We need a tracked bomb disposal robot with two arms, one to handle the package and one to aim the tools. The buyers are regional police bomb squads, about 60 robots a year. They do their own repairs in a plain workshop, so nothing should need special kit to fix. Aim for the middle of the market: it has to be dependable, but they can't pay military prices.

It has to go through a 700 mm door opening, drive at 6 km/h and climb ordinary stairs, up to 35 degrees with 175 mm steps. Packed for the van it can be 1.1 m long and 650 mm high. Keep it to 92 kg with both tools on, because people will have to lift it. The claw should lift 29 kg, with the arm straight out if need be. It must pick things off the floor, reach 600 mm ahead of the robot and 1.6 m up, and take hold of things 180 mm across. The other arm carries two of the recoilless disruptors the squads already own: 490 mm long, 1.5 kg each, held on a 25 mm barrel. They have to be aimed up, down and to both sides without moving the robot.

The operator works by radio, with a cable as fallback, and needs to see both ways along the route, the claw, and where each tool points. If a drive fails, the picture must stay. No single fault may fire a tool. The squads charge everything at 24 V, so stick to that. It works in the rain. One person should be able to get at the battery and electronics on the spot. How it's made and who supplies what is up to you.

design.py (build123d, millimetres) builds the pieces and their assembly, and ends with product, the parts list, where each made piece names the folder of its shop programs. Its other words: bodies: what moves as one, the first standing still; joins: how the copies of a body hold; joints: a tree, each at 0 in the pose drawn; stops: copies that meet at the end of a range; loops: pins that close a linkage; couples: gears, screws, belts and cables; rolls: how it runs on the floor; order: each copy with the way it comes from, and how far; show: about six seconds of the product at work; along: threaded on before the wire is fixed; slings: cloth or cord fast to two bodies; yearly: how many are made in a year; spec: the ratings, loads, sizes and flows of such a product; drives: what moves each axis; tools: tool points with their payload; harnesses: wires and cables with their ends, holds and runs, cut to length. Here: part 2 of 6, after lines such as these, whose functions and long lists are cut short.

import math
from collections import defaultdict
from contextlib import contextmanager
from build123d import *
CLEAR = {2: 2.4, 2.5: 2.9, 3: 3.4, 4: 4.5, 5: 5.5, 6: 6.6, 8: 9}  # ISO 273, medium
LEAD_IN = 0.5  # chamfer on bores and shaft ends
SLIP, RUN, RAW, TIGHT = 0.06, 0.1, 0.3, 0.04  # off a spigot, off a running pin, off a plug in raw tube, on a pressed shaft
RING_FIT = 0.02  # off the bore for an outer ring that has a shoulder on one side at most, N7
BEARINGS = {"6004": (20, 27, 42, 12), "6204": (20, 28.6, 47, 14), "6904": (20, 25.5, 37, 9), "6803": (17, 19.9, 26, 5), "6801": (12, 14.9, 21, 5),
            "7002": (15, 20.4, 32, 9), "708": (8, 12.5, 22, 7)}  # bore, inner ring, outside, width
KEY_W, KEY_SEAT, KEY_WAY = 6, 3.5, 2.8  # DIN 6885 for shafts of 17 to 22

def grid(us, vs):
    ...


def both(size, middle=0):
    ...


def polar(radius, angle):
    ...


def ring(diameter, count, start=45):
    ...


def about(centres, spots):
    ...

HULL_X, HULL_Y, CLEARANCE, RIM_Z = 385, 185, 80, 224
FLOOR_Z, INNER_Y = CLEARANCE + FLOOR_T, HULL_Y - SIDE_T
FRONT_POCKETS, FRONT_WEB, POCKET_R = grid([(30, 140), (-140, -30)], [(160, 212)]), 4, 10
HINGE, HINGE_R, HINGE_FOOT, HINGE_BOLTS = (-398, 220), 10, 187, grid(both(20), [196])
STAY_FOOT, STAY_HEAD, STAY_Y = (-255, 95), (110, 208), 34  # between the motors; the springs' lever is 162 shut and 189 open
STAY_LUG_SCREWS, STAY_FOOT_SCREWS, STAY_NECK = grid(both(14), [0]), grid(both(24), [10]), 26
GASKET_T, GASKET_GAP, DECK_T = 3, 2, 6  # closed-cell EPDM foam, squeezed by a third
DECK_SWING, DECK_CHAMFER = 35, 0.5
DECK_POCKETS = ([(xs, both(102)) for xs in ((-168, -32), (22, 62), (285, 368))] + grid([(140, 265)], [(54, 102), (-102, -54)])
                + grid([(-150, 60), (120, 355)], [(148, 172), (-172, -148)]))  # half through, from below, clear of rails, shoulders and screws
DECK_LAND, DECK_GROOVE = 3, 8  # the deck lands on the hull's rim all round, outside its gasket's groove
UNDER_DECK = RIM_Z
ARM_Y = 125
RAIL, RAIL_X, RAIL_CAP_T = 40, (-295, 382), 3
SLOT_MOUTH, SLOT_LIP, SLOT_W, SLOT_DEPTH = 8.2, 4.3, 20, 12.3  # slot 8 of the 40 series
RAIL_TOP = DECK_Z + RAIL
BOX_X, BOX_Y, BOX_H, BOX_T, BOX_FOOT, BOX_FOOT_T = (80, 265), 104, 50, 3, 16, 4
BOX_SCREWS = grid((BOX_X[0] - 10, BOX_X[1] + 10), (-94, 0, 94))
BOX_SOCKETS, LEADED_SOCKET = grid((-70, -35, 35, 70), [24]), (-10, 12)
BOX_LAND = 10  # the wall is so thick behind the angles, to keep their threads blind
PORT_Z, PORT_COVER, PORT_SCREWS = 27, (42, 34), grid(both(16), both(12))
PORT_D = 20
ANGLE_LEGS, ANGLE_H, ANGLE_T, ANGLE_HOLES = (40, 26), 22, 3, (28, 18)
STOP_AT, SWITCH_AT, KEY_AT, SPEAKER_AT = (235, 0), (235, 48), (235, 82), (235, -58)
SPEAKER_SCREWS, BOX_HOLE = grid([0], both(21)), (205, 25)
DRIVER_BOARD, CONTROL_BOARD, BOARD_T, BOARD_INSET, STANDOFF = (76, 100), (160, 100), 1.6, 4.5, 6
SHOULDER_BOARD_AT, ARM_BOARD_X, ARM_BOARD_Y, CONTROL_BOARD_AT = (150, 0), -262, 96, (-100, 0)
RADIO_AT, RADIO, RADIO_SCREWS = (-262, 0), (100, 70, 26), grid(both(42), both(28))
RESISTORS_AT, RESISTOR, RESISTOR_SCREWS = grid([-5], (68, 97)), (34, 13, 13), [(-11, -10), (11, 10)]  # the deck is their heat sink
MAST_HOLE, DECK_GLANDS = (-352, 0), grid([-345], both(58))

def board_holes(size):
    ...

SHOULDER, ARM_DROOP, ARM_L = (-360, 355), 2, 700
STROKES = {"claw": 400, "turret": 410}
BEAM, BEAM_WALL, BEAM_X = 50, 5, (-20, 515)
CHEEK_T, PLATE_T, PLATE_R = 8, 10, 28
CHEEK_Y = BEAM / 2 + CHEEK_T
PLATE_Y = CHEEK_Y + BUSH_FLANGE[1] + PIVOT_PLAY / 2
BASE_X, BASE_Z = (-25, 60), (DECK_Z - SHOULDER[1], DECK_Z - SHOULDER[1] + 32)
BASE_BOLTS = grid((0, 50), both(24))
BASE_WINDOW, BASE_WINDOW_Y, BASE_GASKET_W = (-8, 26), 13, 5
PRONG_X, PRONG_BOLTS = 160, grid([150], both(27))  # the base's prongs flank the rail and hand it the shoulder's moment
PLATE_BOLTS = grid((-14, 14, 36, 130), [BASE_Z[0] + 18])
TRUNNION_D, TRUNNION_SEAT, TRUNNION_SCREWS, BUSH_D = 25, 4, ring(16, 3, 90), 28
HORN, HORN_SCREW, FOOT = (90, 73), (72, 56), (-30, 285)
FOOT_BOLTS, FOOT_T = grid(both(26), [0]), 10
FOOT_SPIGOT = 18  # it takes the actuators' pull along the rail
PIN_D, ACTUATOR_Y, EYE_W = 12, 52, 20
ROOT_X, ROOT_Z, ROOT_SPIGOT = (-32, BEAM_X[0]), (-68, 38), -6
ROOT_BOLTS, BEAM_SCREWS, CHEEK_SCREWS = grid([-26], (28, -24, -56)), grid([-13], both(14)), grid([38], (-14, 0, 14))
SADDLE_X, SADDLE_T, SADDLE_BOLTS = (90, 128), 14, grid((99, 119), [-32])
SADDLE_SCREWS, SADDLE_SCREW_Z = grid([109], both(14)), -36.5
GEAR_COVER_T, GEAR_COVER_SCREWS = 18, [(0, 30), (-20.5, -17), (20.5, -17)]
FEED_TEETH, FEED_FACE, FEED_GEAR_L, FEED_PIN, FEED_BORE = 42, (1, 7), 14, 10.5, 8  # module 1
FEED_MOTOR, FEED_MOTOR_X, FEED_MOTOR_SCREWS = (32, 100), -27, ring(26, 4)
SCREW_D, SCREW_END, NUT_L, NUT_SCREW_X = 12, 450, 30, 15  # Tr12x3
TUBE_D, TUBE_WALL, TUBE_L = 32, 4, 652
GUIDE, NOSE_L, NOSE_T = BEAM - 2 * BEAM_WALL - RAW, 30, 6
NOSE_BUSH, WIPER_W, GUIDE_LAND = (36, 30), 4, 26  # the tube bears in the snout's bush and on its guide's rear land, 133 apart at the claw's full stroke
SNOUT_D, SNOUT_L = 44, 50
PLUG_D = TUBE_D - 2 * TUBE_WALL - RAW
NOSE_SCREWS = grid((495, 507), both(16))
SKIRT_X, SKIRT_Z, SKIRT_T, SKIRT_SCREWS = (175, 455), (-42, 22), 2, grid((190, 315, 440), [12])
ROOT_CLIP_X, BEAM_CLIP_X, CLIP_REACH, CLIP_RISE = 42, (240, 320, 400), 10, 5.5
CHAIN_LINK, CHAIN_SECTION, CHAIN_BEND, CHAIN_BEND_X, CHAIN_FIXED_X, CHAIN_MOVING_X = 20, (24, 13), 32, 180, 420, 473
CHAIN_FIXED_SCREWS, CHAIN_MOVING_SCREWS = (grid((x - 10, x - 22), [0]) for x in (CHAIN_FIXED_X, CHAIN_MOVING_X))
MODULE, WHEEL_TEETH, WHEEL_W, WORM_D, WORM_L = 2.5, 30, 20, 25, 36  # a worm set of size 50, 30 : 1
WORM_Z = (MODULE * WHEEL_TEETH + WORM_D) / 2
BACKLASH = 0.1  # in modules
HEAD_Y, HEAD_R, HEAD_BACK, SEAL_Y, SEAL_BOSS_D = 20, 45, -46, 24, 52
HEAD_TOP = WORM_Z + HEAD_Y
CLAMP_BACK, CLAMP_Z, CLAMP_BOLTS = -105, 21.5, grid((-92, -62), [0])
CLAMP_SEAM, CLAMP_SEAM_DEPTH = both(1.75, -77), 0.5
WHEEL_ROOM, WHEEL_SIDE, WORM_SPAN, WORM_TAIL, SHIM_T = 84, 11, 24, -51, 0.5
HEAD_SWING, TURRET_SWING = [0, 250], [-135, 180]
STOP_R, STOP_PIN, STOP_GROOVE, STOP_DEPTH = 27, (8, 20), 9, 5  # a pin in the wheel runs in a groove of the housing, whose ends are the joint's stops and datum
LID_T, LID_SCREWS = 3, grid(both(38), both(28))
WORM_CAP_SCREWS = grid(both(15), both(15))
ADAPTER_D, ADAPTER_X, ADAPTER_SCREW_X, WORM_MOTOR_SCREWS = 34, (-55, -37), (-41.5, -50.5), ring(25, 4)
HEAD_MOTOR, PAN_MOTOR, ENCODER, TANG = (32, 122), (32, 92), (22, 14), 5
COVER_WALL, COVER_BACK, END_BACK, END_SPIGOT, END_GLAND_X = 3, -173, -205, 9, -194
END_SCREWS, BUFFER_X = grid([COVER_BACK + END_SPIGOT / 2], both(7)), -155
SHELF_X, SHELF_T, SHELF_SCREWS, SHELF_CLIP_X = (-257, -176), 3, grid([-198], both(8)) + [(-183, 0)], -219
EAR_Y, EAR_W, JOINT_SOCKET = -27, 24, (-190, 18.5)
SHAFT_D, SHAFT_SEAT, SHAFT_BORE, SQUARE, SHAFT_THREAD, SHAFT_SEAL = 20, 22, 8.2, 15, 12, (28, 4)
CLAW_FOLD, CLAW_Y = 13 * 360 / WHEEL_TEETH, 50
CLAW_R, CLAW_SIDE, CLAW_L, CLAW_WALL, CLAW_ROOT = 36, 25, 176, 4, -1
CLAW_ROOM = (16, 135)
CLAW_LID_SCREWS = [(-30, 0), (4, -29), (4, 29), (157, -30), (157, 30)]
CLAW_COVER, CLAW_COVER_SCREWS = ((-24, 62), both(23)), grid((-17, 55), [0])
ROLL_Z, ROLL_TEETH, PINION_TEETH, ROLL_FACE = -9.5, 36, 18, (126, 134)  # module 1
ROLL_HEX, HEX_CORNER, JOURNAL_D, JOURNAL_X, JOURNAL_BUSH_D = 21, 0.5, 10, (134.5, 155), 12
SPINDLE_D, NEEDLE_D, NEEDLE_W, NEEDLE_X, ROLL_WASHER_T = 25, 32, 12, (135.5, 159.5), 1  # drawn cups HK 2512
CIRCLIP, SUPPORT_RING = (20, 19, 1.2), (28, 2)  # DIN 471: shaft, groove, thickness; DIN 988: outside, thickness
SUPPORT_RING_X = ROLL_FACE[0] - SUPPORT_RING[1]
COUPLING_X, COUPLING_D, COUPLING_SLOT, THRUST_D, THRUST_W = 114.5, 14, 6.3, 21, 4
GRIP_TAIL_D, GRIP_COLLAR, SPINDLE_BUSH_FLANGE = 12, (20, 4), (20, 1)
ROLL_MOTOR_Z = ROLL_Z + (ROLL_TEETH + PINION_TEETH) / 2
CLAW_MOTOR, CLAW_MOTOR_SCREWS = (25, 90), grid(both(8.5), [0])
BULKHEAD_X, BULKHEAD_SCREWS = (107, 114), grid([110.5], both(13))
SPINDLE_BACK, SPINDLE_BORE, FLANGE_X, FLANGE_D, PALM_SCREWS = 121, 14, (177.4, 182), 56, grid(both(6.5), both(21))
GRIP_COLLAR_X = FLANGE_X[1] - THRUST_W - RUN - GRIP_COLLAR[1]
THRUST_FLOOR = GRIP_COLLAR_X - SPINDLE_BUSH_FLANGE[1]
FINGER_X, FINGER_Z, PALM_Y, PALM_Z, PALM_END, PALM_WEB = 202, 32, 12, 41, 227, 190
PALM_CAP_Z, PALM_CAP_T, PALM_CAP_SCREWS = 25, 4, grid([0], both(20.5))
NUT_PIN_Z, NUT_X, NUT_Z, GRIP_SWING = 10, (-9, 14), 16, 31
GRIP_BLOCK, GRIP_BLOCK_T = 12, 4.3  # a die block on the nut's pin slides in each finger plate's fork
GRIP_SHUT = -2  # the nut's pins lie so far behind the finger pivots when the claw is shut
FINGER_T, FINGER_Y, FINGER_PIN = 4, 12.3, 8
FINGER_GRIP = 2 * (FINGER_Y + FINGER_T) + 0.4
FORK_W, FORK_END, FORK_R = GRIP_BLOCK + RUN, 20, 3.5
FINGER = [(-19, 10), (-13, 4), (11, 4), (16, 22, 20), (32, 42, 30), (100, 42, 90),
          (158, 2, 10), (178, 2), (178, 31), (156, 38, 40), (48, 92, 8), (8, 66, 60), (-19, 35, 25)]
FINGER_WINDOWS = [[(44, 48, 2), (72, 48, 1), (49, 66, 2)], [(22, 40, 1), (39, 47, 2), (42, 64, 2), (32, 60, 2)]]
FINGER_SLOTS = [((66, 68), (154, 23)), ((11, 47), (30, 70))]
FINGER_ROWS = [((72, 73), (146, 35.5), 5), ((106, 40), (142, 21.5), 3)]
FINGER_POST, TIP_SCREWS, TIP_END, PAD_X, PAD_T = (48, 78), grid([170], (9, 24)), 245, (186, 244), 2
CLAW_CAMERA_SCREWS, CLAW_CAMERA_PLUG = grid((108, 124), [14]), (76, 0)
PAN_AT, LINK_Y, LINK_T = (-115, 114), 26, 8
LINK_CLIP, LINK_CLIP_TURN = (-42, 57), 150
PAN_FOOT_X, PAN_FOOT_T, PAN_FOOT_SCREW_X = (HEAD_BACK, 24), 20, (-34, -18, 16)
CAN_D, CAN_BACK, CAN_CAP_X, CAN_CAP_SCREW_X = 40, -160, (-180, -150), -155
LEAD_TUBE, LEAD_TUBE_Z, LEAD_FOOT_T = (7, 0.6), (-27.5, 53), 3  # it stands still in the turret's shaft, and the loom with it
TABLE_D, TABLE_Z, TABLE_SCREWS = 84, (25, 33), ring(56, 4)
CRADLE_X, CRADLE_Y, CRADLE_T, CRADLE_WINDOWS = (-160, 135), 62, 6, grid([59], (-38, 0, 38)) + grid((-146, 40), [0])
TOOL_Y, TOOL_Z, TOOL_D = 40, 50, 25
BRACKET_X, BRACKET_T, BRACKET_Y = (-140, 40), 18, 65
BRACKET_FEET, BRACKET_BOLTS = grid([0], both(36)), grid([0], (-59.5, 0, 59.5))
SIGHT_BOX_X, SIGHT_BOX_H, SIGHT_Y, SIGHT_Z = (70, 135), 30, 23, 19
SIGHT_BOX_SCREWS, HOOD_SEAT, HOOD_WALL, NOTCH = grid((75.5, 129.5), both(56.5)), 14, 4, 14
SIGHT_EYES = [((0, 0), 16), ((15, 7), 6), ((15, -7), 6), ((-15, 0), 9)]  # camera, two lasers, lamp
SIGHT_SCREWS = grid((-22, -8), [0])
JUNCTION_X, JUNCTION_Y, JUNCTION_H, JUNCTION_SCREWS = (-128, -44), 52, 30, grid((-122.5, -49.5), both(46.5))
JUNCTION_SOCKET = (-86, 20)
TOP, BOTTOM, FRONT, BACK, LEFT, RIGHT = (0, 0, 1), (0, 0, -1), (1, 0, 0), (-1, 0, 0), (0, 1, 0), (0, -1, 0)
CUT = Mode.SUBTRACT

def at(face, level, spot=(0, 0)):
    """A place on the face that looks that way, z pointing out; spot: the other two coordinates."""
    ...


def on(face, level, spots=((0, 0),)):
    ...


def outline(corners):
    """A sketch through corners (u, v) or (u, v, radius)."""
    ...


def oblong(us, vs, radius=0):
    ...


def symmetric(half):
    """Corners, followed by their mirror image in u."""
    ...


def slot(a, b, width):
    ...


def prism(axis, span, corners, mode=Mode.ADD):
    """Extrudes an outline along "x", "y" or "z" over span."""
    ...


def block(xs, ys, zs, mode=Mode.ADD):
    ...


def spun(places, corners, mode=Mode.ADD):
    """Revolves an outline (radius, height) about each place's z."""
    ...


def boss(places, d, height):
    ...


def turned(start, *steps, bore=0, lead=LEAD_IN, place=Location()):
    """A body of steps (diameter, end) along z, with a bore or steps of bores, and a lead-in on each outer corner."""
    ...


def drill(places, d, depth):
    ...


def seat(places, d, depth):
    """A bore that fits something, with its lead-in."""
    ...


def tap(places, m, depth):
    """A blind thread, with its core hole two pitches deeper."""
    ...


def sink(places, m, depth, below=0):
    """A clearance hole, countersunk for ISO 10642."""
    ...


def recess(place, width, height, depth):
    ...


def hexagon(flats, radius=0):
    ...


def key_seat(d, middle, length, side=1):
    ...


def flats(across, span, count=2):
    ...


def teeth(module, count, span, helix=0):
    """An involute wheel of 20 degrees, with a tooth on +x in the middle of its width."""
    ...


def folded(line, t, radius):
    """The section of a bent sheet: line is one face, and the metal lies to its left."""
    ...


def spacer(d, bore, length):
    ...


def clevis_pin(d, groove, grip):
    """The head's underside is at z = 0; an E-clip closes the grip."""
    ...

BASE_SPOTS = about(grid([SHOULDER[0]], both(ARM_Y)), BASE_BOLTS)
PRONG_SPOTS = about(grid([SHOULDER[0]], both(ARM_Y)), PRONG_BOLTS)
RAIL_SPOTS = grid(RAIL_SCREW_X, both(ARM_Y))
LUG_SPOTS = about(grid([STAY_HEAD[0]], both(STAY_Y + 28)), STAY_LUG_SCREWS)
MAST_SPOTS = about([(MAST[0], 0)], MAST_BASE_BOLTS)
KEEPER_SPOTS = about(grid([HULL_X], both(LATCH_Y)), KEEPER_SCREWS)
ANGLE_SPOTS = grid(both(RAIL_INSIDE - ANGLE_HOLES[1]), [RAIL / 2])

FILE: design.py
UPPER_BOARD_SPOTS = about([SHOULDER_BOARD_AT], board_holes(DRIVER_BOARD))
LOWER_BOARD_SPOTS = about(grid([ARM_BOARD_X], both(ARM_BOARD_Y)), board_holes(DRIVER_BOARD)) + about([CONTROL_BOARD_AT], board_holes(CONTROL_BOARD))


def gasket_ring(play, t):
    outer, inner = DECK_LAND + play, DECK_LAND + DECK_GROOVE - play
    with BuildPart() as part:
        prism("z", (0, t), oblong(both(HULL_X - outer), both(HULL_Y - outer), 10 - play))
        prism("z", (0, t), oblong(both(HULL_X - inner), both(HULL_Y - inner), 2 + play), CUT)
    return part.part


def make_deck():
    with BuildPart() as part:
        prism("z", (-DECK_T, 0), oblong(both(HULL_X), both(HULL_Y), 3))
        chamfer(part.edges().group_by(Axis.Z)[-1], DECK_CHAMFER)
        for spots, d in ((BASE_SPOTS, CLEAR[8]), (RAIL_SPOTS + PRONG_SPOTS, CLEAR[6]), (MAST_SPOTS + LUG_SPOTS, CLEAR[5]), (about([RADIO_AT], RADIO_SCREWS), CLEAR[4]),
                         (BOX_SCREWS + KEEPER_SPOTS, 4), (UPPER_BOARD_SPOTS + LOWER_BOARD_SPOTS, 3), (DECK_GLANDS + [MAST_HOLE], 12), ([BOX_HOLE], 18)):
            drill(on(TOP, 0, spots), d, DECK_T)
        drill([place * Pos(*spot) for place in on(BOTTOM, -DECK_T, RESISTORS_AT) for spot in RESISTOR_SCREWS], 3, DECK_T)
        for y in both(ARM_Y):
            prism("z", (-DECK_T, 0), oblong([SHOULDER[0] + x for x in BASE_WINDOW], both(BASE_WINDOW_Y, y), 7), CUT)
        for xs, ys in DECK_POCKETS:
            prism("z", (-DECK_T, -DECK_T / 2), oblong(xs, ys, POCKET_R), CUT)
        with Locations((0, 0, -DECK_T)):
            add(gasket_ring(0, GASKET_GAP), mode=CUT)
    return part.part


def make_deck_gasket():
    return gasket_ring(0.5, GASKET_T)


def rail_section():
    half, mouth = RAIL / 2, SLOT_MOUTH / 2
    side = [(half - 1.5, half), (13, half), (12, half - 0.7), (11, half), (mouth, half), (mouth, half - SLOT_LIP), (SLOT_W / 2, half - SLOT_LIP),
            (SLOT_W / 2, half - 7.5), (4.5, half - SLOT_DEPTH)]
    return [(u * c - v * s, u * s + v * c) for c, s in ((1, 0), (0, 1), (-1, 0), (0, -1)) for u, v in symmetric(side)]


RAIL_VOIDS = [oblong(both(3.2, u), both(3.2, v)) for u, v in grid(both(14.7), both(14.7))] + [ring(7, 12, 0)]


def make_rail():
    radius, floor = FOOT_SPIGOT / 2, -SLOT_LIP - 1
    with BuildPart() as part:
        prism("x", RAIL_X, rail_section())
        for corners in RAIL_VOIDS:
            prism("x", RAIL_X, corners, CUT)
        tap(on(FRONT, RAIL_X[1]), 8, 16)
        spun(on(TOP, RAIL / 2, [(FOOT[0], 0)]), [(0, 0), (radius, 0), (radius, floor), (0, floor - radius * math.tan(math.radians(31)))], CUT)
    return part.part


def make_rail_cap():
    with BuildPart() as part:
        prism("z", (0, RAIL_CAP_T), oblong(both(RAIL / 2 - 0.2), both(RAIL / 2 - 0.2), 3))
        drill(on(TOP, RAIL_CAP_T), CLEAR[8], RAIL_CAP_T)
    return part.part


def make_deck_box():
    """Its feet stand on the deck, and so set the squeeze of the gasket under its rim."""
    back, front, half = BOX_X[0] + BOX_T, BOX_X[1] - BOX_T, BOX_Y - BOX_T
    land = BOX_X[1] - BOX_LAND
    room = [(half, back, 8.5), (half, land, 8.5), (half - 22, land, 8.5), (half - 36, front, 8.5)]
    with BuildPart() as part:
        block(BOX_X, both(BOX_Y), (0, BOX_H))
        block((BOX_X[0] - BOX_FOOT, BOX_X[1] + BOX_FOOT), both(BOX_Y), (0, BOX_FOOT_T))
        block((BOX_X[0] - 1, BOX_X[1] + 1), both(BOX_Y), (0, GASKET_GAP), CUT)
        prism("z", (0, BOX_H - BOX_T), [(x, y, r) for y, x, r in symmetric(room)], CUT)
        drill(on(TOP, BOX_FOOT_T, BOX_SCREWS), CLEAR[4], BOX_FOOT_T)
        drill(on(BACK, BOX_X[0], BOX_SOCKETS), 12.3, BOX_T)
        drill(on(FRONT, BOX_X[1], [(0, PORT_Z)]), PORT_D, BOX_T)
        drill(on(FRONT, BOX_X[1], about([(0, PORT_Z)], PORT_SCREWS)), 3, BOX_T)
        tap(on(FRONT, BOX_X[1], ANGLE_SPOTS), 4, 6.5)
        drill(on(TOP, BOX_H, [STOP_AT, SWITCH_AT, KEY_AT]), 16.3, BOX_T)
        drill(on(TOP, BOX_H, about([SPEAKER_AT], SPEAKER_SCREWS + [(0, 0)] + ring(13, 6) + ring(25, 12))), CLEAR[3], BOX_T)
    return part.part


def make_port_cover():
    """It shuts the deck box's spare cable port."""
    with BuildPart() as part:
        prism("z", (0, LID_T), oblong(both(PORT_COVER[0] / 2), both(PORT_COVER[1] / 2), 4))
        drill(on(TOP, LID_T, PORT_SCREWS), CLEAR[3], LID_T)
    return part.part


def make_box_angle():
    """It ties the deck box's front to a rail."""
    with BuildPart() as part:
        prism("z", both(ANGLE_H / 2), folded([(0, ANGLE_LEGS[1]), (0, 0), (ANGLE_LEGS[0], 0)], ANGLE_T, ANGLE_T))
        drill(on(RIGHT, 0, [(ANGLE_HOLES[0], 0)]), CLEAR[6], ANGLE_T)
        drill(on(BACK, 0, [(ANGLE_HOLES[1], 0)]), CLEAR[4], ANGLE_T)
    return part.part


def make_box_gasket():
    with BuildPart() as part:
        prism("z", (0, GASKET_T), oblong(BOX_X, both(BOX_Y), 1))
        prism("z", (0, GASKET_T), oblong((BOX_X[0] + 8, BOX_X[1] - 8), both(BOX_Y - 8), 4), CUT)
    return part.part


def make_stay_lug():
    with BuildPart() as part:
        prism("y", (0, 28), symmetric([(20, UNDER_DECK - STAY_HEAD[1]), (20, 1, 3), (7, -8, 5)]))
        tap(on(RIGHT, 0), 6, 12)
        tap(on(TOP, UNDER_DECK - STAY_HEAD[1], about([(0, 20)], STAY_LUG_SCREWS)), 5, 12)
    return part.part


def make_stay_foot():
    low = FLOOR_Z - STAY_FOOT[1]
    with BuildPart() as part:
        prism("y", (0, 20), symmetric([(32, low), (32, low + 9, 2), (9, low + 9, 4.5), (9, 9, 7)]))
        tap(on(RIGHT, 0), 6, 12)
        drill(on(BOTTOM, low, STAY_FOOT_SCREWS), 5, 9)
    return part.part


# ================================================================ shoulders and telescopes
def sides(y, spots):
    return on(LEFT, y, spots) + on(RIGHT, -y, spots)


def base_pocket(rim=0):
    return oblong((BASE_X[0] + 8 - rim, BASE_WINDOW[1] + rim), both(BASE_WINDOW_Y + rim), 4.5 + rim)


def make_base_gasket():
    """It seals the deck's window under a shoulder."""
    with BuildPart() as part:
        prism("z", (0, GASKET_T), base_pocket(BASE_GASKET_W - 0.5))
        prism("z", (0, GASKET_T), base_pocket(), CUT)
    return part.part


def make_shoulder_base():
    with BuildPart() as part:
        block((BASE_X[0], PRONG_X), both(PLATE_Y), BASE_Z)
        prism("z", BASE_Z, oblong((BASE_X[1], PRONG_X + 10), both(RAIL / 2 + 0.5), 4.5), CUT)
        tap(on(BOTTOM, BASE_Z[0], PRONG_BOLTS), 6, 12)
        prism("z", (BASE_Z[0], BASE_Z[1] - 4), base_pocket(), CUT)
        prism("z", (BASE_Z[0], BASE_Z[0] + GASKET_GAP), base_pocket(BASE_GASKET_W), CUT)
        drill(on(BACK, BASE_X[0], [(0, sum(BASE_Z) / 2)]), 16, 8)
        tap(on(BOTTOM, BASE_Z[0], BASE_BOLTS), 8, 17)
        tap(sides(PLATE_Y, PLATE_BOLTS), 8, PLATE_Y - RAIL / 2)
    return part.part


def make_left_shoulder_plate():
    x, z = HINGE[0] - SHOULDER[0], HINGE[1] - SHOULDER[1]
    ear, toe, (across, up) = HINGE_R + 1, PLATE_BOLTS[-1][0] + 14, polar(1, -DECK_SWING)

    def heel(u):
        """The edge that lands on the rear plate when the deck is open."""
        return (-HULL_X - HINGE[0] - across * u) / up
    with BuildPart() as part:
        prism("y", both(PLATE_T / 2), [(toe, BASE_Z[0]), (toe, BASE_Z[1], 10), (BASE_X[1], BASE_Z[1], 10), (PLATE_R, -45, 40), (PLATE_R, PLATE_R, 26), (-PLATE_R, PLATE_R, 14),
                                      (-PLATE_R, z + 34, 12), (x - ear, z + 10, ear), (x - ear, z - 14, ear), (x - 3, z + heel(-3), 3), (x + ear, z + heel(ear), 6),
                                      (x + ear, BASE_Z[0] + 5, 2.5), (x + ear + 6, BASE_Z[0] + 5, 2.5), (x + ear + 6, BASE_Z[0])])
        seat(on(RIGHT, -PLATE_T / 2), TRUNNION_D, TRUNNION_SEAT)
        drill(on(LEFT, PLATE_T / 2, TRUNNION_SCREWS), CLEAR[4], PLATE_T)
        drill(on(LEFT, PLATE_T / 2, PLATE_BOLTS), CLEAR[8], PLATE_T)
        seat(on(LEFT, PLATE_T / 2, [(x, z)]), PIN_D, PLATE_T)
    return part.part


def make_right_shoulder_plate():
    with BuildPart() as part:
        add(make_left_shoulder_plate())
        mirror(about=Plane.XZ, mode=Mode.REPLACE)
    return part.part


def make_trunnion():
    with BuildPart() as part:
        turned(BEAM / 2 + 0.5 - PLATE_Y - TRUNNION_SEAT, (TRUNNION_D - SLIP, 0))
        drill(on(TOP, 0, TRUNNION_SCREWS), 4, 15)
    return part.part


def make_hinge_pin():
    return clevis_pin(PIN_D, 9, 2 * (PLATE_Y + PLATE_T) + 0.2)


def make_actuator_pin():
    return clevis_pin(PIN_D, 9, 2 * ACTUATOR_Y + EYE_W + 0.4)


def make_pin_spacer():
    return spacer(20, PIN_D + 0.2, ACTUATOR_Y - EYE_W / 2 - CHEEK_Y - 0.2)


def make_actuator_foot():
    low = RAIL_TOP - FOOT[1]
    with BuildPart() as part:
        prism("y", both(CHEEK_Y), symmetric([(36, low), (36, low + FOOT_T), (13, low + FOOT_T, 6.5), (13, 13, 12)]))
        seat(on(LEFT, CHEEK_Y), PIN_D, 2 * CHEEK_Y)
        drill(on(BOTTOM, low, FOOT_BOLTS), CLEAR[6], FOOT_T)
        boss(on(BOTTOM, low), FOOT_SPIGOT - RUN, 4)
    return part.part


def make_left_cheek():
    back, front = ROOT_X[0] - 4, SADDLE_X[1]
    with BuildPart() as part:
        prism("y", (BEAM / 2, CHEEK_Y), [(back, ROOT_Z[0], 6), (front, ROOT_Z[0], 6), (front, BEAM / 2, 10), (HORN[0] + 12, HORN[1] + 17, 13),
                                        (HORN[0] - 14, HORN[1] + 14, 13), (30, ROOT_Z[1], 20), (back, ROOT_Z[1], 6)])
        seat(on(LEFT, CHEEK_Y), BUSH_D, CHEEK_T)
        seat(on(LEFT, CHEEK_Y, [HORN]), PIN_D, CHEEK_T)
        sink(on(LEFT, CHEEK_Y, ROOT_BOLTS + SADDLE_BOLTS + [HORN_SCREW]), 6, CHEEK_T)
        sink(on(LEFT, CHEEK_Y, CHEEK_SCREWS), 4, CHEEK_T)
    return part.part


def make_right_cheek():
    with BuildPart() as part:
        add(make_left_cheek())
        mirror(about=Plane.XZ, mode=Mode.REPLACE)
    return part.part


def make_horn_block():
    x, z = HORN
    with BuildPart() as part:
        prism("y", both(BEAM / 2), [(x + 14, z - 4, 3), (x + 9, z + 13, 3), (x - 9, z + 12, 3), (x - 33, z - 14, 3), (x - 16, z - 31, 3)])
        seat(on(LEFT, BEAM / 2, [HORN]), PIN_D + 0.2, BEAM)
        tap(sides(BEAM / 2, [HORN_SCREW]), 6, 14)
    return part.part


def make_beam_saddle():
    with BuildPart() as part:
        block(SADDLE_X, both(BEAM / 2), (-BEAM / 2 - SADDLE_T, -BEAM / 2))
        tap(sides(BEAM / 2, SADDLE_BOLTS), 6, 14)
        drill(on(TOP, -BEAM / 2, SADDLE_SCREWS), CLEAR[4], SADDLE_T)
        drill(on(TOP, SADDLE_SCREW_Z, SADDLE_SCREWS), 8.5, SADDLE_T)
    return part.part


def make_root_block():
    half, (outside, width) = BEAM / 2 - BEAM_WALL - RAW / 2, BEARINGS["708"][2:]
    motor = [(0, -FEED_TEETH)]
    with BuildPart() as part:
        block(ROOT_X, both(BEAM / 2), ROOT_Z)
        prism("x", (ROOT_X[1], ROOT_SPIGOT), oblong(both(half), both(half), 2))
        seat(on(FRONT, ROOT_SPIGOT) + on(BACK, ROOT_X[0]), outside, width)
        drill(on(FRONT, ROOT_SPIGOT), outside - 4, ROOT_SPIGOT - ROOT_X[0])
        seat(on(FRONT, ROOT_X[1], motor), FEED_MOTOR[0] + 0.2, ROOT_X[1] - FEED_MOTOR_X)
        drill(on(BACK, ROOT_X[0], motor), 12.5, FEED_MOTOR_X - ROOT_X[0])
        sink(on(BACK, ROOT_X[0], about(motor, FEED_MOTOR_SCREWS)), 3, FEED_MOTOR_X - ROOT_X[0])
        tap(sides(BEAM / 2, ROOT_BOLTS), 6, 10)
        tap(on(TOP, half, BEAM_SCREWS), 5, 9)
        tap(on(BACK, ROOT_X[0], GEAR_COVER_SCREWS), 3, 8)
    return part.part


def make_gear_cover():
    back, room = ROOT_X[0] - GEAR_COVER_T, FEED_TEETH + 4
    with BuildPart() as part:
        prism("x", (back, ROOT_X[0]), [(*c[:2], 8 if c[1] > 0 else 22) for c in oblong(both(BEAM / 2 - 0.5), ROOT_Z)])
        drill(on(FRONT, ROOT_X[0], [(0, 0), (0, -FEED_TEETH)]), room, GEAR_COVER_T - 2.5)
        drill(on(BACK, back, GEAR_COVER_SCREWS), CLEAR[3], GEAR_COVER_T)
    return part.part


def make_feed_gear(stock=0):
    with BuildPart() as part:
        turned(0, (12, 1), (18, FEED_GEAR_L), lead=0)
        teeth(1, FEED_TEETH, FEED_FACE)
        seat(on(BOTTOM, 0), FEED_BORE - stock, FEED_GEAR_L)
        drill(on(FRONT, 9, [(0, FEED_PIN)]), 3, 18)
    return part.part


def make_beam():
    with BuildPart() as part:
        block(BEAM_X, both(BEAM / 2), both(BEAM / 2))
        block(BEAM_X, both(BEAM / 2 - BEAM_WALL), both(BEAM / 2 - BEAM_WALL), CUT)
        drill(on(TOP, BEAM / 2, BEAM_SCREWS), CLEAR[5], BEAM_WALL)
        drill(sides(BEAM / 2, NOSE_SCREWS), CLEAR[3], BEAM_WALL)
        drill(sides(BEAM / 2, SKIRT_SCREWS + CHEEK_SCREWS) + on(BOTTOM, -BEAM / 2, grid(BEAM_CLIP_X, [0]) + SADDLE_SCREWS), 4, BEAM_WALL)
        drill(on(TOP, BEAM / 2, CHAIN_FIXED_SCREWS + [(CHAIN_FIXED_X + 8, -CLIP_REACH), (ROOT_CLIP_X, -CLIP_REACH)]), 4, BEAM_WALL)
    return part.part


def make_beam_skirt():
    with BuildPart() as part:
        prism("y", both(SKIRT_T / 2), [(SKIRT_X[0], -BEAM / 2, 3), (SKIRT_X[0] + 60, SKIRT_Z[0], 40), (SKIRT_X[1], SKIRT_Z[0], 24), (SKIRT_X[1], SKIRT_Z[1], 6), (SKIRT_X[0], SKIRT_Z[1], 3)])
        drill(on(LEFT, SKIRT_T / 2, SKIRT_SCREWS), CLEAR[4], SKIRT_T)
    return part.part


def make_nose_guide():
    with BuildPart() as part:
        prism("x", (0, NOSE_T), oblong(both(BEAM / 2), both(BEAM / 2), 2))
        prism("x", (-NOSE_L, 0), oblong(both(GUIDE / 2), both(GUIDE / 2), 1.5))
        boss(on(FRONT, 0), SNOUT_D, SNOUT_L)
        drill(on(FRONT, SNOUT_L), TUBE_D + 1, NOSE_L + SNOUT_L)
        seat(on(FRONT, SNOUT_L), TUBE_D + 8, WIPER_W)
        seat(on(FRONT, SNOUT_L - WIPER_W), NOSE_BUSH[0] - RING_FIT, NOSE_BUSH[1])
        tap(sides(GUIDE / 2, about([(-BEAM_X[1], 0)], NOSE_SCREWS)), 3, 6.5)
    return part.part


def tube_guide(stroke):
    """Square, so that the tube can't turn. It is relieved ahead of its land, and its length ends the stroke at the nose guide."""
    length = BEAM_X[1] - NOSE_L - stroke
    with BuildPart() as part:
        prism("x", (0, GUIDE_LAND), oblong(both(GUIDE / 2), both(GUIDE / 2), 3))
        prism("x", (GUIDE_LAND, length), oblong(both(GUIDE / 2 - 0.6), both(GUIDE / 2 - 0.6), 3))
        seat(on(FRONT, length), TUBE_D + RUN, length)
        sink(on(TOP, GUIDE / 2, [(NUT_SCREW_X, 0)]) + on(BOTTOM, -GUIDE / 2, [(NUT_SCREW_X, 0)]), 4, 6, below=0.3)
    return part.part


def make_claw_tube_guide():
    return tube_guide(STROKES["claw"])


def make_turret_tube_guide():
    return tube_guide(STROKES["turret"])


def make_inner_tube():
    """Centreless ground to size, and hard anodised."""
    with BuildPart() as part:
        boss(on(FRONT, 0), TUBE_D, TUBE_L)
        drill(on(BACK, 0), TUBE_D - 2 * TUBE_WALL, TUBE_L)
        drill(on(TOP, TUBE_D / 2, [(NUT_SCREW_X, 0)]), CLEAR[4], TUBE_D)
        drill(on(LEFT, TUBE_D / 2, about([(ARM_L, 0)], CLAMP_BOLTS)), 8.2, TUBE_D)
    return part.part


def make_tube_plug():
    with BuildPart() as part:
        turned(CLAMP_BACK, (PLUG_D, TUBE_L - ARM_L - 1))
        drill(on(FRONT, PLUG_D / 2, [(0, x) for x, z in CLAMP_BOLTS]), 8, PLUG_D)
    return part.part


# ================================================================ gear heads
WHEEL_CASE = [(-HEAD_R, -30, 8), (-24, -HEAD_R, 30), (24, -HEAD_R, 30), (HEAD_R, -30, 8)]
OUTPUT_SEAT = (BEARINGS["6904"][2] - RING_FIT, BEARINGS["6904"][3])


def worm_room(open_side, swing):
    """The wheel's room, open to one side and with the stop's groove in the other, and the worm's stepped bore above it."""
    mouth, floor, worm = open_side[1] * HEAD_Y, -open_side[1] * WHEEL_SIDE, [(0, WORM_Z)]
    outside, width = BEARINGS["7002"][2:]
    seat(on(open_side, mouth), WHEEL_ROOM, HEAD_Y + WHEEL_SIDE)
    seat(on(open_side, floor), *OUTPUT_SEAT)
    short = math.degrees(((STOP_GROOVE - STOP_PIN[0]) / 2 - RUN) / STOP_R)
    with BuildPart() as groove:
        with BuildSketch(Plane.XZ.offset(-floor)):
            with BuildLine():
                arc = CenterArc((0, 0), STOP_R, short - swing[1], swing[1] - swing[0] - 2 * short)
            SlotArc(arc, STOP_GROOVE)
        extrude(amount=STOP_DEPTH, both=True)
    add(groove.part, mode=CUT)
    tap(on(open_side, mouth, LID_SCREWS), 3, 7)
    seat(on(FRONT, HEAD_R, worm), outside, HEAD_R + WORM_SPAN + width)
    tap(on(FRONT, HEAD_R, about(worm, WORM_CAP_SCREWS)), 3, 6.5)
    seat(on(BACK, HEAD_BACK, worm), ADAPTER_D, ADAPTER_X[1] - HEAD_BACK)
    drill(on(BACK, HEAD_BACK, worm), outside - 6, 20)
    drill(sides(HEAD_Y, [(ADAPTER_SCREW_X[0], WORM_Z)]), CLEAR[4], 5)


def make_gear_head():
    under_cover = WORM_Z - HEAD_Y - 0.5
    with BuildPart() as part:
        prism("y", both(HEAD_Y), WHEEL_CASE[1:] + [(HEAD_R, HEAD_TOP), (HEAD_BACK, HEAD_TOP), (HEAD_BACK, under_cover), (CLAMP_BACK, under_cover),
                                                 (CLAMP_BACK, -CLAMP_Z), (-57, -CLAMP_Z, 12)])
        boss(on(LEFT, HEAD_Y), SEAL_BOSS_D, SEAL_Y - HEAD_Y)
        worm_room(RIGHT, HEAD_SWING)
        seat(on(LEFT, SEAL_Y), *SHAFT_SEAL)
        seat(on(BACK, CLAMP_BACK), TUBE_D + RUN, TUBE_L - ARM_L - CLAMP_BACK)
        drill(sides(HEAD_Y, CLAMP_BOLTS), 8.2, 6)
        for y in both(HEAD_Y):
            block(CLAMP_SEAM, both(CLAMP_SEAM_DEPTH, y), (-CLAMP_Z, under_cover), CUT)
    return part.part


def make_gear_lid():
    """z points out of the gear head's side."""
    reach, t = WHEEL_SIDE - HEAD_Y, SEAL_Y - HEAD_Y
    with BuildPart() as part:
        prism("z", (0, t), WHEEL_CASE + [(HEAD_R, HEAD_R, 3), (-HEAD_R, HEAD_R, 3)])
        boss(on(BOTTOM, 0), WHEEL_ROOM - SLIP, 3)
        boss(on(BOTTOM, 0), SEAL_BOSS_D, -reach)
        seat(on(BOTTOM, reach), *OUTPUT_SEAT)
        seat(on(TOP, t), *SHAFT_SEAL)
        drill(on(TOP, t, LID_SCREWS), CLEAR[3], t)
    return part.part


def make_worm():
    lead, tip, root = math.pi * MODULE, WORM_D / 2 + MODULE, WORM_D / 2 - 1.25 * MODULE
    flank = [(r, lead / 4 + BACKLASH * MODULE / 2 + (r - WORM_D / 2) * math.tan(math.radians(20))) for r in (root, tip + 0.3)]
    with BuildPart() as groove:
        sweep(Plane.XZ * outline(flank + [(r, -z) for r, z in flank[::-1]]), Edge.make_helix(lead, lead, WORM_D / 2), is_frenet=True)
    with BuildPart() as part:
        add(worm_blank())
        for k in range(-3, 4):
            with Locations((0, 0, (k - 0.25) * lead)):
                add(groove.part, mode=CUT, clean=False)
    return part.part


def worm_blank(stock=0):
    journal, width = BEARINGS["7002"][0] + stock, BEARINGS["7002"][3]
    with BuildPart() as part:
        turned(WORM_TAIL, (journal, -WORM_SPAN), (18, -WORM_L / 2), (WORM_D + 2 * MODULE, WORM_L / 2), (18, WORM_SPAN), (journal, WORM_SPAN + width), place=Rot(0, 0, 50))
        recess(at(BOTTOM, WORM_TAIL), WORM_D, TANG + 0.1, 11)
    return part.part


def wheel_flank(z, radius, side):
    """The point of a tooth gap on +x that the worm's thread leaves at this height and radius as the two roll together."""
    reaches = []
    for turn in (math.radians(k / 4) for k in range(-160, 161)):
        depth = WORM_Z - radius * math.cos(turn)
        above_pitch = math.hypot(z, depth) - WORM_D / 2
        if above_pitch < 1.26 * MODULE:
            half = MODULE * (math.pi / 4 + BACKLASH / 2) - above_pitch * math.tan(math.radians(20))
            advance = radius * math.sin(turn) - side * half - MODULE / 2 * math.atan2(z, depth)
            reaches.append(side * math.degrees(turn - advance / (MODULE * WHEEL_TEETH / 2)))
    return (*polar(radius, side * max(reaches)), z)


def make_worm_wheel():
    """Throated, so that its teeth meet the worm along lines."""
    tip, throat, sections = MODULE * (WHEEL_TEETH + 3) / 2, WORM_D / 2 - MODULE, []
    for z in (k * (WHEEL_W + 0.4) / 4 for k in range(-2, 3)):
        root = WORM_Z - math.sqrt((WORM_D / 2 + 1.25 * MODULE) ** 2 - z ** 2)
        a, b = ([wheel_flank(z, r, side) for r in (root, (root + tip) / 2, tip + 0.3)] for side in (-1, 1))
        sections.append(Wire([Edge.make_three_point_arc(*a), Edge.make_line(a[2], b[2]), Edge.make_three_point_arc(*b[::-1]), Edge.make_line(b[0], a[0])]))
    with BuildPart() as part:
        Cylinder(tip, WHEEL_W)
        Torus(WORM_Z, throat, mode=CUT)
        with PolarLocations(0, WHEEL_TEETH, 90):
            add(Solid.make_loft(sections), mode=CUT)
        seat(on(TOP, WHEEL_W / 2), SHAFT_SEAT, WHEEL_W)
        block(both(SHAFT_SEAT / 2 + KEY_WAY), both(KEY_W / 2), both(WHEEL_SIDE), CUT)
        drill(on(TOP, WHEEL_W / 2, [polar(STOP_R, angle) for angle in (0, CLAW_FOLD)]), STOP_PIN[0], WHEEL_W)
    return part.part

def output_shaft(back, shoulder, hub_end):
    """Hollow for the leads. It drives through a square, which a nut holds in its hub; without back, at both ends."""
    square, end = (shoulder, hub_end - 0.5), hub_end + 7
    start = [(SHAFT_D, -WHEEL_SIDE)] if back else [(SHAFT_THREAD, -square[1]), (SHAFT_D, -WHEEL_SIDE)]
    with BuildPart() as part:
        turned(-(back or end), *start, (SHAFT_SEAT + TIGHT, WHEEL_SIDE), (SHAFT_D, square[1]), (SHAFT_THREAD, end), bore=SHAFT_BORE)
        for way in (1,) if back else (1, -1):
            flats(SQUARE - SLIP, [way * z for z in square], 4)
            spun(on((0, 0, way), way * square[1]), oblong((SHAFT_THREAD / 2 - 0.7, SHAFT_THREAD), (0, 2)), CUT)
        for side in (-1, 1):
            key_seat(SHAFT_SEAT, 0, 18, side)
    return part.part


def make_wrist_shaft():
    return output_shaft(SEAL_Y + 2, CLAW_Y - CLAW_SIDE, CLAW_Y + CLAW_ROOT)


def make_tilt_shaft():
    return output_shaft(None, LINK_Y, LINK_Y + LINK_T)


def make_turret_shaft():
    return output_shaft(SEAL_Y, *TABLE_Z)


def make_worm_cap():
    outside, width = BEARINGS["7002"][2:]
    reach = HEAD_R - WORM_SPAN - width - SHIM_T
    with BuildPart() as part:
        prism("z", (0, LID_T), oblong(both(HEAD_Y), both(HEAD_Y), 2))
        boss(on(BOTTOM, 0), outside - SLIP, reach)
        drill(on(BOTTOM, -reach), outside - 6, reach - 1)
        drill(on(TOP, LID_T, WORM_CAP_SCREWS), CLEAR[3], LID_T)
    return part.part


def make_motor_adapter():
    d, tail, (back, front) = ADAPTER_D - SLIP, (ADAPTER_D - RAW) / 2, ADAPTER_X
    with BuildPart() as part:
        spun(on(TOP, 0), [(8.5, back), (tail - LEAD_IN, back), (tail, back + LEAD_IN), (tail, HEAD_BACK), (d / 2, HEAD_BACK + 1), (d / 2, front - LEAD_IN),
                          (d / 2 - LEAD_IN, front), (8.5, front)])
        sink(on(TOP, front, WORM_MOTOR_SCREWS), 3, front - back)
        drill(on(FRONT, d / 2, grid([0], ADAPTER_SCREW_X)), 4, d)
    return part.part


def make_motor_cover():
    with BuildPart() as part:
        prism("x", (COVER_BACK, HEAD_BACK), oblong(both(HEAD_Y), both(HEAD_Y), 2))
        block((COVER_BACK, HEAD_BACK), both(HEAD_Y - COVER_WALL), both(HEAD_Y - COVER_WALL), CUT)
        drill(sides(HEAD_Y, END_SCREWS + [(ADAPTER_SCREW_X[1], 0)]), CLEAR[4], COVER_WALL)
        drill(on(TOP, HEAD_Y, [(BUFFER_X, 0)]), 4, COVER_WALL)
    return part.part


def make_cover_end():
    half = HEAD_Y - COVER_WALL - RAW / 2
    with BuildPart() as part:
        prism("x", (END_BACK, COVER_BACK), oblong(both(HEAD_Y), both(HEAD_Y), 2))
        prism("x", (COVER_BACK, COVER_BACK + END_SPIGOT), oblong(both(half), both(half), 2))
        prism("x", (END_BACK + 3, COVER_BACK + END_SPIGOT), oblong(both(12), both(12), 4.5), CUT)
        drill(sides(half, END_SCREWS), 4, 8)
        drill(on(RIGHT, -HEAD_Y, [(END_GLAND_X, 0)]), 12, 10)
        tap(on(TOP, HEAD_Y, SHELF_SCREWS), 3, 6)
    return part.part


def make_chain_shelf():
    with BuildPart() as part:
        prism("z", (0, SHELF_T), oblong(SHELF_X, both(16), 2))
        prism("x", both(EAR_W / 2, JOINT_SOCKET[0]), folded([(EAR_Y, JOINT_SOCKET[1] + EAR_W / 2), (EAR_Y, 0), (0, 0)], SHELF_T, SHELF_T))
        drill(on(RIGHT, EAR_Y, [JOINT_SOCKET]), 12.3, SHELF_T)
        drill(on(TOP, SHELF_T, SHELF_SCREWS), CLEAR[3], SHELF_T)
        drill(on(TOP, SHELF_T, about([(-ARM_L, 0)], CHAIN_MOVING_SCREWS) + [(SHELF_CLIP_X, CLIP_REACH)]), CLEAR[4], SHELF_T)
    return part.part


# ================================================================ claw
CLAW_OUTLINE = [(-CLAW_R, -CLAW_R, CLAW_R), (CLAW_L, -CLAW_R, 3), (CLAW_L, CLAW_R, 3), (-CLAW_R, CLAW_R, CLAW_R)]
CLAW_RIM, CLAW_FLOOR = CLAW_SIDE - LID_T, CLAW_WALL - CLAW_SIDE


def make_claw_housing():
    with BuildPart() as part:
        prism("y", (-CLAW_SIDE, CLAW_RIM), CLAW_OUTLINE)
        prism("y", (CLAW_FLOOR, CLAW_RIM), oblong(CLAW_ROOM, both(CLAW_R - CLAW_WALL), 5.5), CUT)
        prism("y", (CLAW_ROOT, CLAW_RIM), oblong((-20, 40), both(23), 20), CUT)
        block(both(SQUARE / 2), (-CLAW_SIDE, CLAW_ROOT), both(SQUARE / 2), CUT)
        for z, d in ((ROLL_Z, NEEDLE_D - TIGHT), (ROLL_MOTOR_Z, JOURNAL_BUSH_D)):  # R6, as drawn cups need in aluminium
            seat(on(FRONT, CLAW_L, [(0, z)]), d, CLAW_L - CLAW_ROOM[1])
        tap(on(LEFT, CLAW_RIM, CLAW_LID_SCREWS), 3, 6.5)
        drill(on(TOP, CLAW_R, BULKHEAD_SCREWS) + on(BOTTOM, -CLAW_R, BULKHEAD_SCREWS), CLEAR[4], CLAW_WALL)
    return part.part


def make_claw_cover():
    """Under it the motors' plugs are reached."""
    with BuildPart() as part:
        prism("y", (0, LID_T), oblong(*CLAW_COVER, CLAW_COVER[1][1]))
        drill(on(LEFT, LID_T, CLAW_COVER_SCREWS), CLEAR[3], LID_T)
    return part.part


def make_claw_lid():
    with BuildPart() as part:
        prism("y", (CLAW_RIM, CLAW_SIDE), CLAW_OUTLINE)
        drill(on(LEFT, CLAW_SIDE, CLAW_LID_SCREWS + CLAW_CAMERA_SCREWS), CLEAR[3], LID_T)
        drill(on(LEFT, CLAW_SIDE, [CLAW_CAMERA_PLUG]), 14, LID_T)
        drill(on(LEFT, CLAW_SIDE, CLAW_COVER_SCREWS), 3, LID_T)
        prism("y", (CLAW_RIM, CLAW_SIDE), slot((7, 0), (31, 0), 36), CUT)
    return part.part


def make_claw_bulkhead():
    motors, half = grid([0], (ROLL_Z, ROLL_MOTOR_Z)), CLAW_R - CLAW_WALL - SLIP / 2
    with BuildPart() as part:
        block(BULKHEAD_X, (CLAW_FLOOR + 0.5, CLAW_RIM - 2), both(half))
        drill(on(FRONT, BULKHEAD_X[1], motors), 9, 8)
        sink(on(FRONT, BULKHEAD_X[1], about(motors, CLAW_MOTOR_SCREWS)), 3, 8)
        tap(on(TOP, half, BULKHEAD_SCREWS) + on(BOTTOM, -half, BULKHEAD_SCREWS), 4, 8)
    return part.part


def make_roll_spindle(stock=0):
    """Hardened and ground, it is the needles' inner race. A circlip holds the gear on its hexagon."""
    d, groove, t = CIRCLIP
    with BuildPart() as part:
        turned(ROLL_FACE[1], (SPINDLE_D + stock, FLANGE_X[0]), (FLANGE_D, FLANGE_X[1]), lead=0)
        prism("z", ROLL_FACE, hexagon(ROLL_HEX - SLIP, 2 * HEX_CORNER))
        turned(SPINDLE_BACK, (d, SUPPORT_RING_X - t - RUN), (groove, SUPPORT_RING_X), (d, ROLL_FACE[0]), lead=0)
        drill(on(TOP, FLANGE_X[1]), SPINDLE_BORE - stock, FLANGE_X[1] - SPINDLE_BACK)
        drill(on(TOP, FLANGE_X[1]), THRUST_D + 0.4, FLANGE_X[1] - THRUST_FLOOR)
        sink(on(BOTTOM, FLANGE_X[0], PALM_SCREWS), 4, 5)
    return part.part


def make_roll_gear():
    with BuildPart() as part:
        teeth(1, ROLL_TEETH, ROLL_FACE)
        prism("z", ROLL_FACE, hexagon(ROLL_HEX, HEX_CORNER), CUT)
    return part.part


def make_roll_pinion(stock=0):
    """It runs in a bush of its own, and takes only torque from its motor's tang."""
    with BuildPart() as part:
        turned(COUPLING_X, (COUPLING_D, JOURNAL_X[0]), (JOURNAL_D + stock, JOURNAL_X[1]))
        teeth(1, PINION_TEETH, ROLL_FACE)
        recess(at(BOTTOM, COUPLING_X), COUPLING_D + 2, TANG + SLIP, COUPLING_SLOT)
    return part.part


def make_palm():
    with BuildPart() as part:
        gap = NUT_Z + RUN
        half = [(FLANGE_X[1], FLANGE_D / 2), (FINGER_X - 7, PALM_Z, 6), (FINGER_X + 8, PALM_Z, 8), (FINGER_X + 15, PALM_CAP_Z, 6.5), (PALM_END, PALM_CAP_Z),
                (PALM_END, gap), (PALM_WEB, gap, 3.5)]
        prism("y", both(PALM_Y), half + [(c[0], -c[1], *c[2:]) for c in half[::-1]])
        seat(on(LEFT, PALM_Y, grid([FINGER_X], both(FINGER_Z))), FINGER_PIN, 2 * PALM_Y)
        drill(on(BACK, FLANGE_X[1]), 8.2, PALM_WEB - FLANGE_X[1])
        tap(on(BACK, FLANGE_X[1], PALM_SCREWS) + on(FRONT, PALM_END, PALM_CAP_SCREWS), 4, 9.5)
    return part.part


def make_palm_cap():
    """It ties the palm's jaws, and stops the nut when the claw is wide open."""
    with BuildPart() as part:
        prism("x", (0, PALM_CAP_T), oblong(both(PALM_Y - 0.5), both(PALM_CAP_Z), 3))
        drill(on(FRONT, PALM_CAP_T, PALM_CAP_SCREWS), CLEAR[4], PALM_CAP_T)
    return part.part


def make_grip_screw():
    """Its collar is shut in between spindle and palm, so its thrust stays within the hand, opening and closing."""
    with BuildPart() as part:
        turned(COUPLING_X, (GRIP_TAIL_D, GRIP_COLLAR_X), (GRIP_COLLAR[0], GRIP_COLLAR_X + GRIP_COLLAR[1]), (8, PALM_END - 0.5))
        recess(at(BOTTOM, COUPLING_X), GRIP_TAIL_D + 2, TANG + SLIP, COUPLING_SLOT)
    return part.part


def make_grip_nut():
    with BuildPart() as part:
        prism("y", both(PALM_Y), oblong(NUT_X, both(NUT_Z), 3))
        drill(on(FRONT, NUT_X[1]), 8, NUT_X[1] - NUT_X[0])
        seat(on(LEFT, PALM_Y, grid([0], both(NUT_PIN_Z))), FINGER_PIN, 2 * PALM_Y)
    return part.part


def make_grip_block():
    with BuildPart() as part:
        prism("z", (0, GRIP_BLOCK_T), oblong(both(GRIP_BLOCK / 2), both(GRIP_BLOCK / 2), 1))
        seat(on(TOP, GRIP_BLOCK_T), FINGER_PIN, GRIP_BLOCK_T)
    return part.part


def make_finger_plate(stock=0):
    span = both(FINGER_T / 2)
    with BuildPart() as part:
        prism("y", span, FINGER)
        prism("y", span, oblong(both(FORK_W / 2 - stock, GRIP_SHUT), (0, FORK_END - stock), FORK_R), CUT)
        for window in FINGER_WINDOWS + [slot(a, b, 3.5) for a, b in FINGER_SLOTS]:
            prism("y", span, window, CUT)
        for a, b, count in FINGER_ROWS:
            drill(on(LEFT, span[1], [[u + (v - u) * k / (count - 1) for u, v in zip(a, b)] for k in range(count)]), 3.5, FINGER_T)
        drill(on(LEFT, span[1], TIP_SCREWS + [FINGER_POST]), CLEAR[4], FINGER_T)
        drill(on(LEFT, span[1], [(0, FINGER_Z)]), FINGER_PIN, FINGER_T)
    return part.part


def make_finger_post():
    return spacer(10, 4, 2 * FINGER_Y)


def make_finger_pin():
    return clevis_pin(FINGER_PIN, 6, FINGER_GRIP)


def make_finger_tip():
    root, wide = TIP_SCREWS[0][0], FINGER_Y + FINGER_T
    with BuildPart() as part:
        prism("y", both(wide), [(root - 8, PAD_T), (TIP_END, PAD_T), (TIP_END, 15, 2), (root + 44, 16, 60), (root + 9, 31), (root - 8, 31, 3)])
        for side in (-1, 1):
            block((root - 8, root + 8.4), (side * FINGER_Y, side * wide), (0, 32), CUT)
        drill(on(LEFT, FINGER_Y, TIP_SCREWS), 4, 2 * FINGER_Y)
    return part.part


def make_finger_pad():
    with BuildPart() as part:
        prism("z", (0, PAD_T), oblong(PAD_X, both(FINGER_Y + FINGER_T - 0.3), 2))
    return part.part


# ================================================================ turret
LINK_BOLTS = [(PAN_AT[0] - x, PAN_AT[1] - HEAD_Y - PAN_FOOT_T / 2) for x in PAN_FOOT_SCREW_X]


def make_turret_link():
    top, back, front = PAN_AT[1] - HEAD_Y - 0.3, PAN_AT[0] - PAN_FOOT_X[1], PAN_AT[0] - PAN_FOOT_X[0]
    with BuildPart() as part:
        prism("y", both(LINK_T / 2), [(back, top, 2), (back, top - 20, 6), (6, -28, 19), (30, 2, 19), (front + 6, top, 6)])
        prism("y", both(LINK_T / 2), slot((PAN_AT[0], top - PAN_FOOT_T + 4), (PAN_AT[0], top + 7), 11), CUT)
        prism("y", both(LINK_T / 2), slot((-80, 56), (-32, 22), 14), CUT)
        block(both(SQUARE / 2), both(LINK_T), both(SQUARE / 2), CUT)
        drill(on(LEFT, LINK_T / 2, LINK_BOLTS), CLEAR[5], LINK_T)
        drill(on(LEFT, LINK_T / 2, [LINK_CLIP]), 4, LINK_T)
    return part.part


def make_turret_housing():
    """Laid out as the gear head; its +y side is the top."""
    sole = -HEAD_Y - PAN_FOOT_T
    with BuildPart() as part:
        prism("y", both(HEAD_Y), WHEEL_CASE[1:] + [(HEAD_R, HEAD_TOP), (HEAD_BACK, HEAD_TOP), (HEAD_BACK, -LINK_Y - 3, 3)])
        block(PAN_FOOT_X, (sole, -HEAD_Y), both(LINK_Y))
        worm_room(LEFT, TURRET_SWING)
        seat(on(RIGHT, sole), SHAFT_SEAL[0], PAN_FOOT_T)
        block(both(5.5), (sole, LEAD_TUBE_Z[0] - 1), both(LINK_Y), CUT)
        spots = grid(PAN_FOOT_SCREW_X, [sole + PAN_FOOT_T / 2])
        tap(on(TOP, LINK_Y, spots) + on(BOTTOM, -LINK_Y, spots), 5, 10)
    return part.part


def make_motor_can():
    with BuildPart() as part:
        turned(CAN_BACK, (CAN_D, HEAD_BACK), bore=ADAPTER_D, lead=0)
        drill(on(FRONT, CAN_D / 2, grid([0], (ADAPTER_SCREW_X[1], CAN_CAP_SCREW_X))), CLEAR[4], CAN_D)
    return part.part


def make_can_cap():
    """It goes on once the motor is plugged in, and holds the lead's spare loop."""
    back, front = CAN_CAP_X
    with BuildPart() as part:
        turned(back, (CAN_D, CAN_BACK), (ADAPTER_D - RAW, front), bore=[(0, back + 6), (24, front)])
        drill(on(BOTTOM, back), 12, 6)
        drill(on(FRONT, CAN_D / 2, [(0, CAN_CAP_SCREW_X)]), 4, CAN_D)
    return part.part


def make_lead_tube():
    d, wall = LEAD_TUBE
    with BuildPart() as part:
        turned(LEAD_TUBE_Z[0], (d, LEAD_TUBE_Z[1]), bore=d - 2 * wall, lead=0)
    return part.part


def make_lead_tube_foot():
    return spacer(SHAFT_SEAL[0] + TIGHT, LEAD_TUBE[0] + RUN, LEAD_FOOT_T)


def make_turntable():
    t = TABLE_Z[1] - TABLE_Z[0]
    with BuildPart() as part:
        turned(-t, (30, 2.5 - t), (TABLE_D, 0))
        block(both(SQUARE / 2), both(SQUARE / 2), (-t, 0), CUT)
        drill(on(TOP, 0, TABLE_SCREWS), 5, t)
    return part.part


BRACKET_SPOTS = about(grid(BRACKET_X, [0]), BRACKET_FEET)


def make_cradle():
    with BuildPart() as part:
        half = [(CRADLE_X[0], CRADLE_Y, 12), (-40, CRADLE_Y, 10), (-24, 44, 10), (10, 44, 10), (26, CRADLE_Y, 10), (CRADLE_X[1], CRADLE_Y, 5)]
        prism("z", (0, CRADLE_T), half + [(x, -y, r) for x, y, r in half[::-1]])
        drill(on(TOP, CRADLE_T), 30, CRADLE_T)
        drill(on(TOP, CRADLE_T, TABLE_SCREWS), CLEAR[5], CRADLE_T)
        drill(on(TOP, CRADLE_T, BRACKET_SPOTS), CLEAR[6], CRADLE_T)
        drill(on(TOP, CRADLE_T, SIGHT_BOX_SCREWS + JUNCTION_SCREWS), 4, CRADLE_T)
        for x, y in CRADLE_WINDOWS:
            prism("z", (0, CRADLE_T), slot((x, y - 8), (x, y + 8), 11), CUT)
    return part.part


def make_tool_bracket():
    top = TOOL_Z - 0.5
    with BuildPart() as part:
        prism("x", both(BRACKET_T / 2), symmetric([(20, TOOL_Z - 20, 10), (20, CRADLE_T), (48, CRADLE_T), (48, 14, 10), (BRACKET_Y, TOOL_Z - 21, 6), (BRACKET_Y, top)]))
        drill(on(FRONT, BRACKET_T / 2, grid(both(TOOL_Y), [TOOL_Z])), TOOL_D, BRACKET_T)
        tap(on(BOTTOM, CRADLE_T, BRACKET_FEET), 6, 12)
        tap(on(TOP, top, BRACKET_BOLTS), 5, 12)
    return part.part


def make_tool_clamp():
    low, crown = TOOL_Z + 0.5, TOOL_Z + TOOL_D / 2 + 7
    with BuildPart() as part:
        prism("x", both(BRACKET_T / 2), symmetric([(BRACKET_Y, low), (BRACKET_Y, crown, 2)]))
        drill(on(FRONT, BRACKET_T / 2, grid(both(TOOL_Y), [TOOL_Z])), TOOL_D, BRACKET_T)
        drill(on(TOP, crown, BRACKET_BOLTS), CLEAR[5], crown - low)
    return part.part


def hood(xs, y, height, screws, notch_x):
    """A box on the cradle, open below and screwed down from above once it is wired, with a notch for its leads' seal."""
    top = CRADLE_T + height
    prism("z", (CRADLE_T, top), oblong(xs, both(y), 5))
    prism("z", (CRADLE_T, top - HOOD_WALL), oblong((xs[0] + HOOD_WALL, xs[1] - HOOD_WALL), both(y - 10), 5.5), CUT)
    block(both(6, notch_x), both(NOTCH / 2), (CRADLE_T, CRADLE_T + NOTCH), CUT)
    drill(on(TOP, top, screws), CLEAR[4], height)
    drill(on(TOP, top, screws), 7.5, height - HOOD_SEAT)


def make_sight_housing():
    front, top = SIGHT_BOX_X[1], CRADLE_T + SIGHT_BOX_H
    with BuildPart() as part:
        hood(SIGHT_BOX_X, CRADLE_Y, SIGHT_BOX_H, SIGHT_BOX_SCREWS, SIGHT_BOX_X[0])
        for spot, d in SIGHT_EYES:
            drill(on(FRONT, front, about(grid(both(SIGHT_Y), [SIGHT_Z]), [spot])), d + 0.5, 5)
        drill(on(TOP, top, about(grid([front - 4], both(SIGHT_Y)), SIGHT_SCREWS)), CLEAR[3], 4)
    return part.part


def make_junction_box():
    with BuildPart() as part:
        hood(JUNCTION_X, JUNCTION_Y, JUNCTION_H, JUNCTION_SCREWS, JUNCTION_X[1])
        drill(sides(JUNCTION_Y, [JUNCTION_SOCKET]), 16, 10)
    return part.part
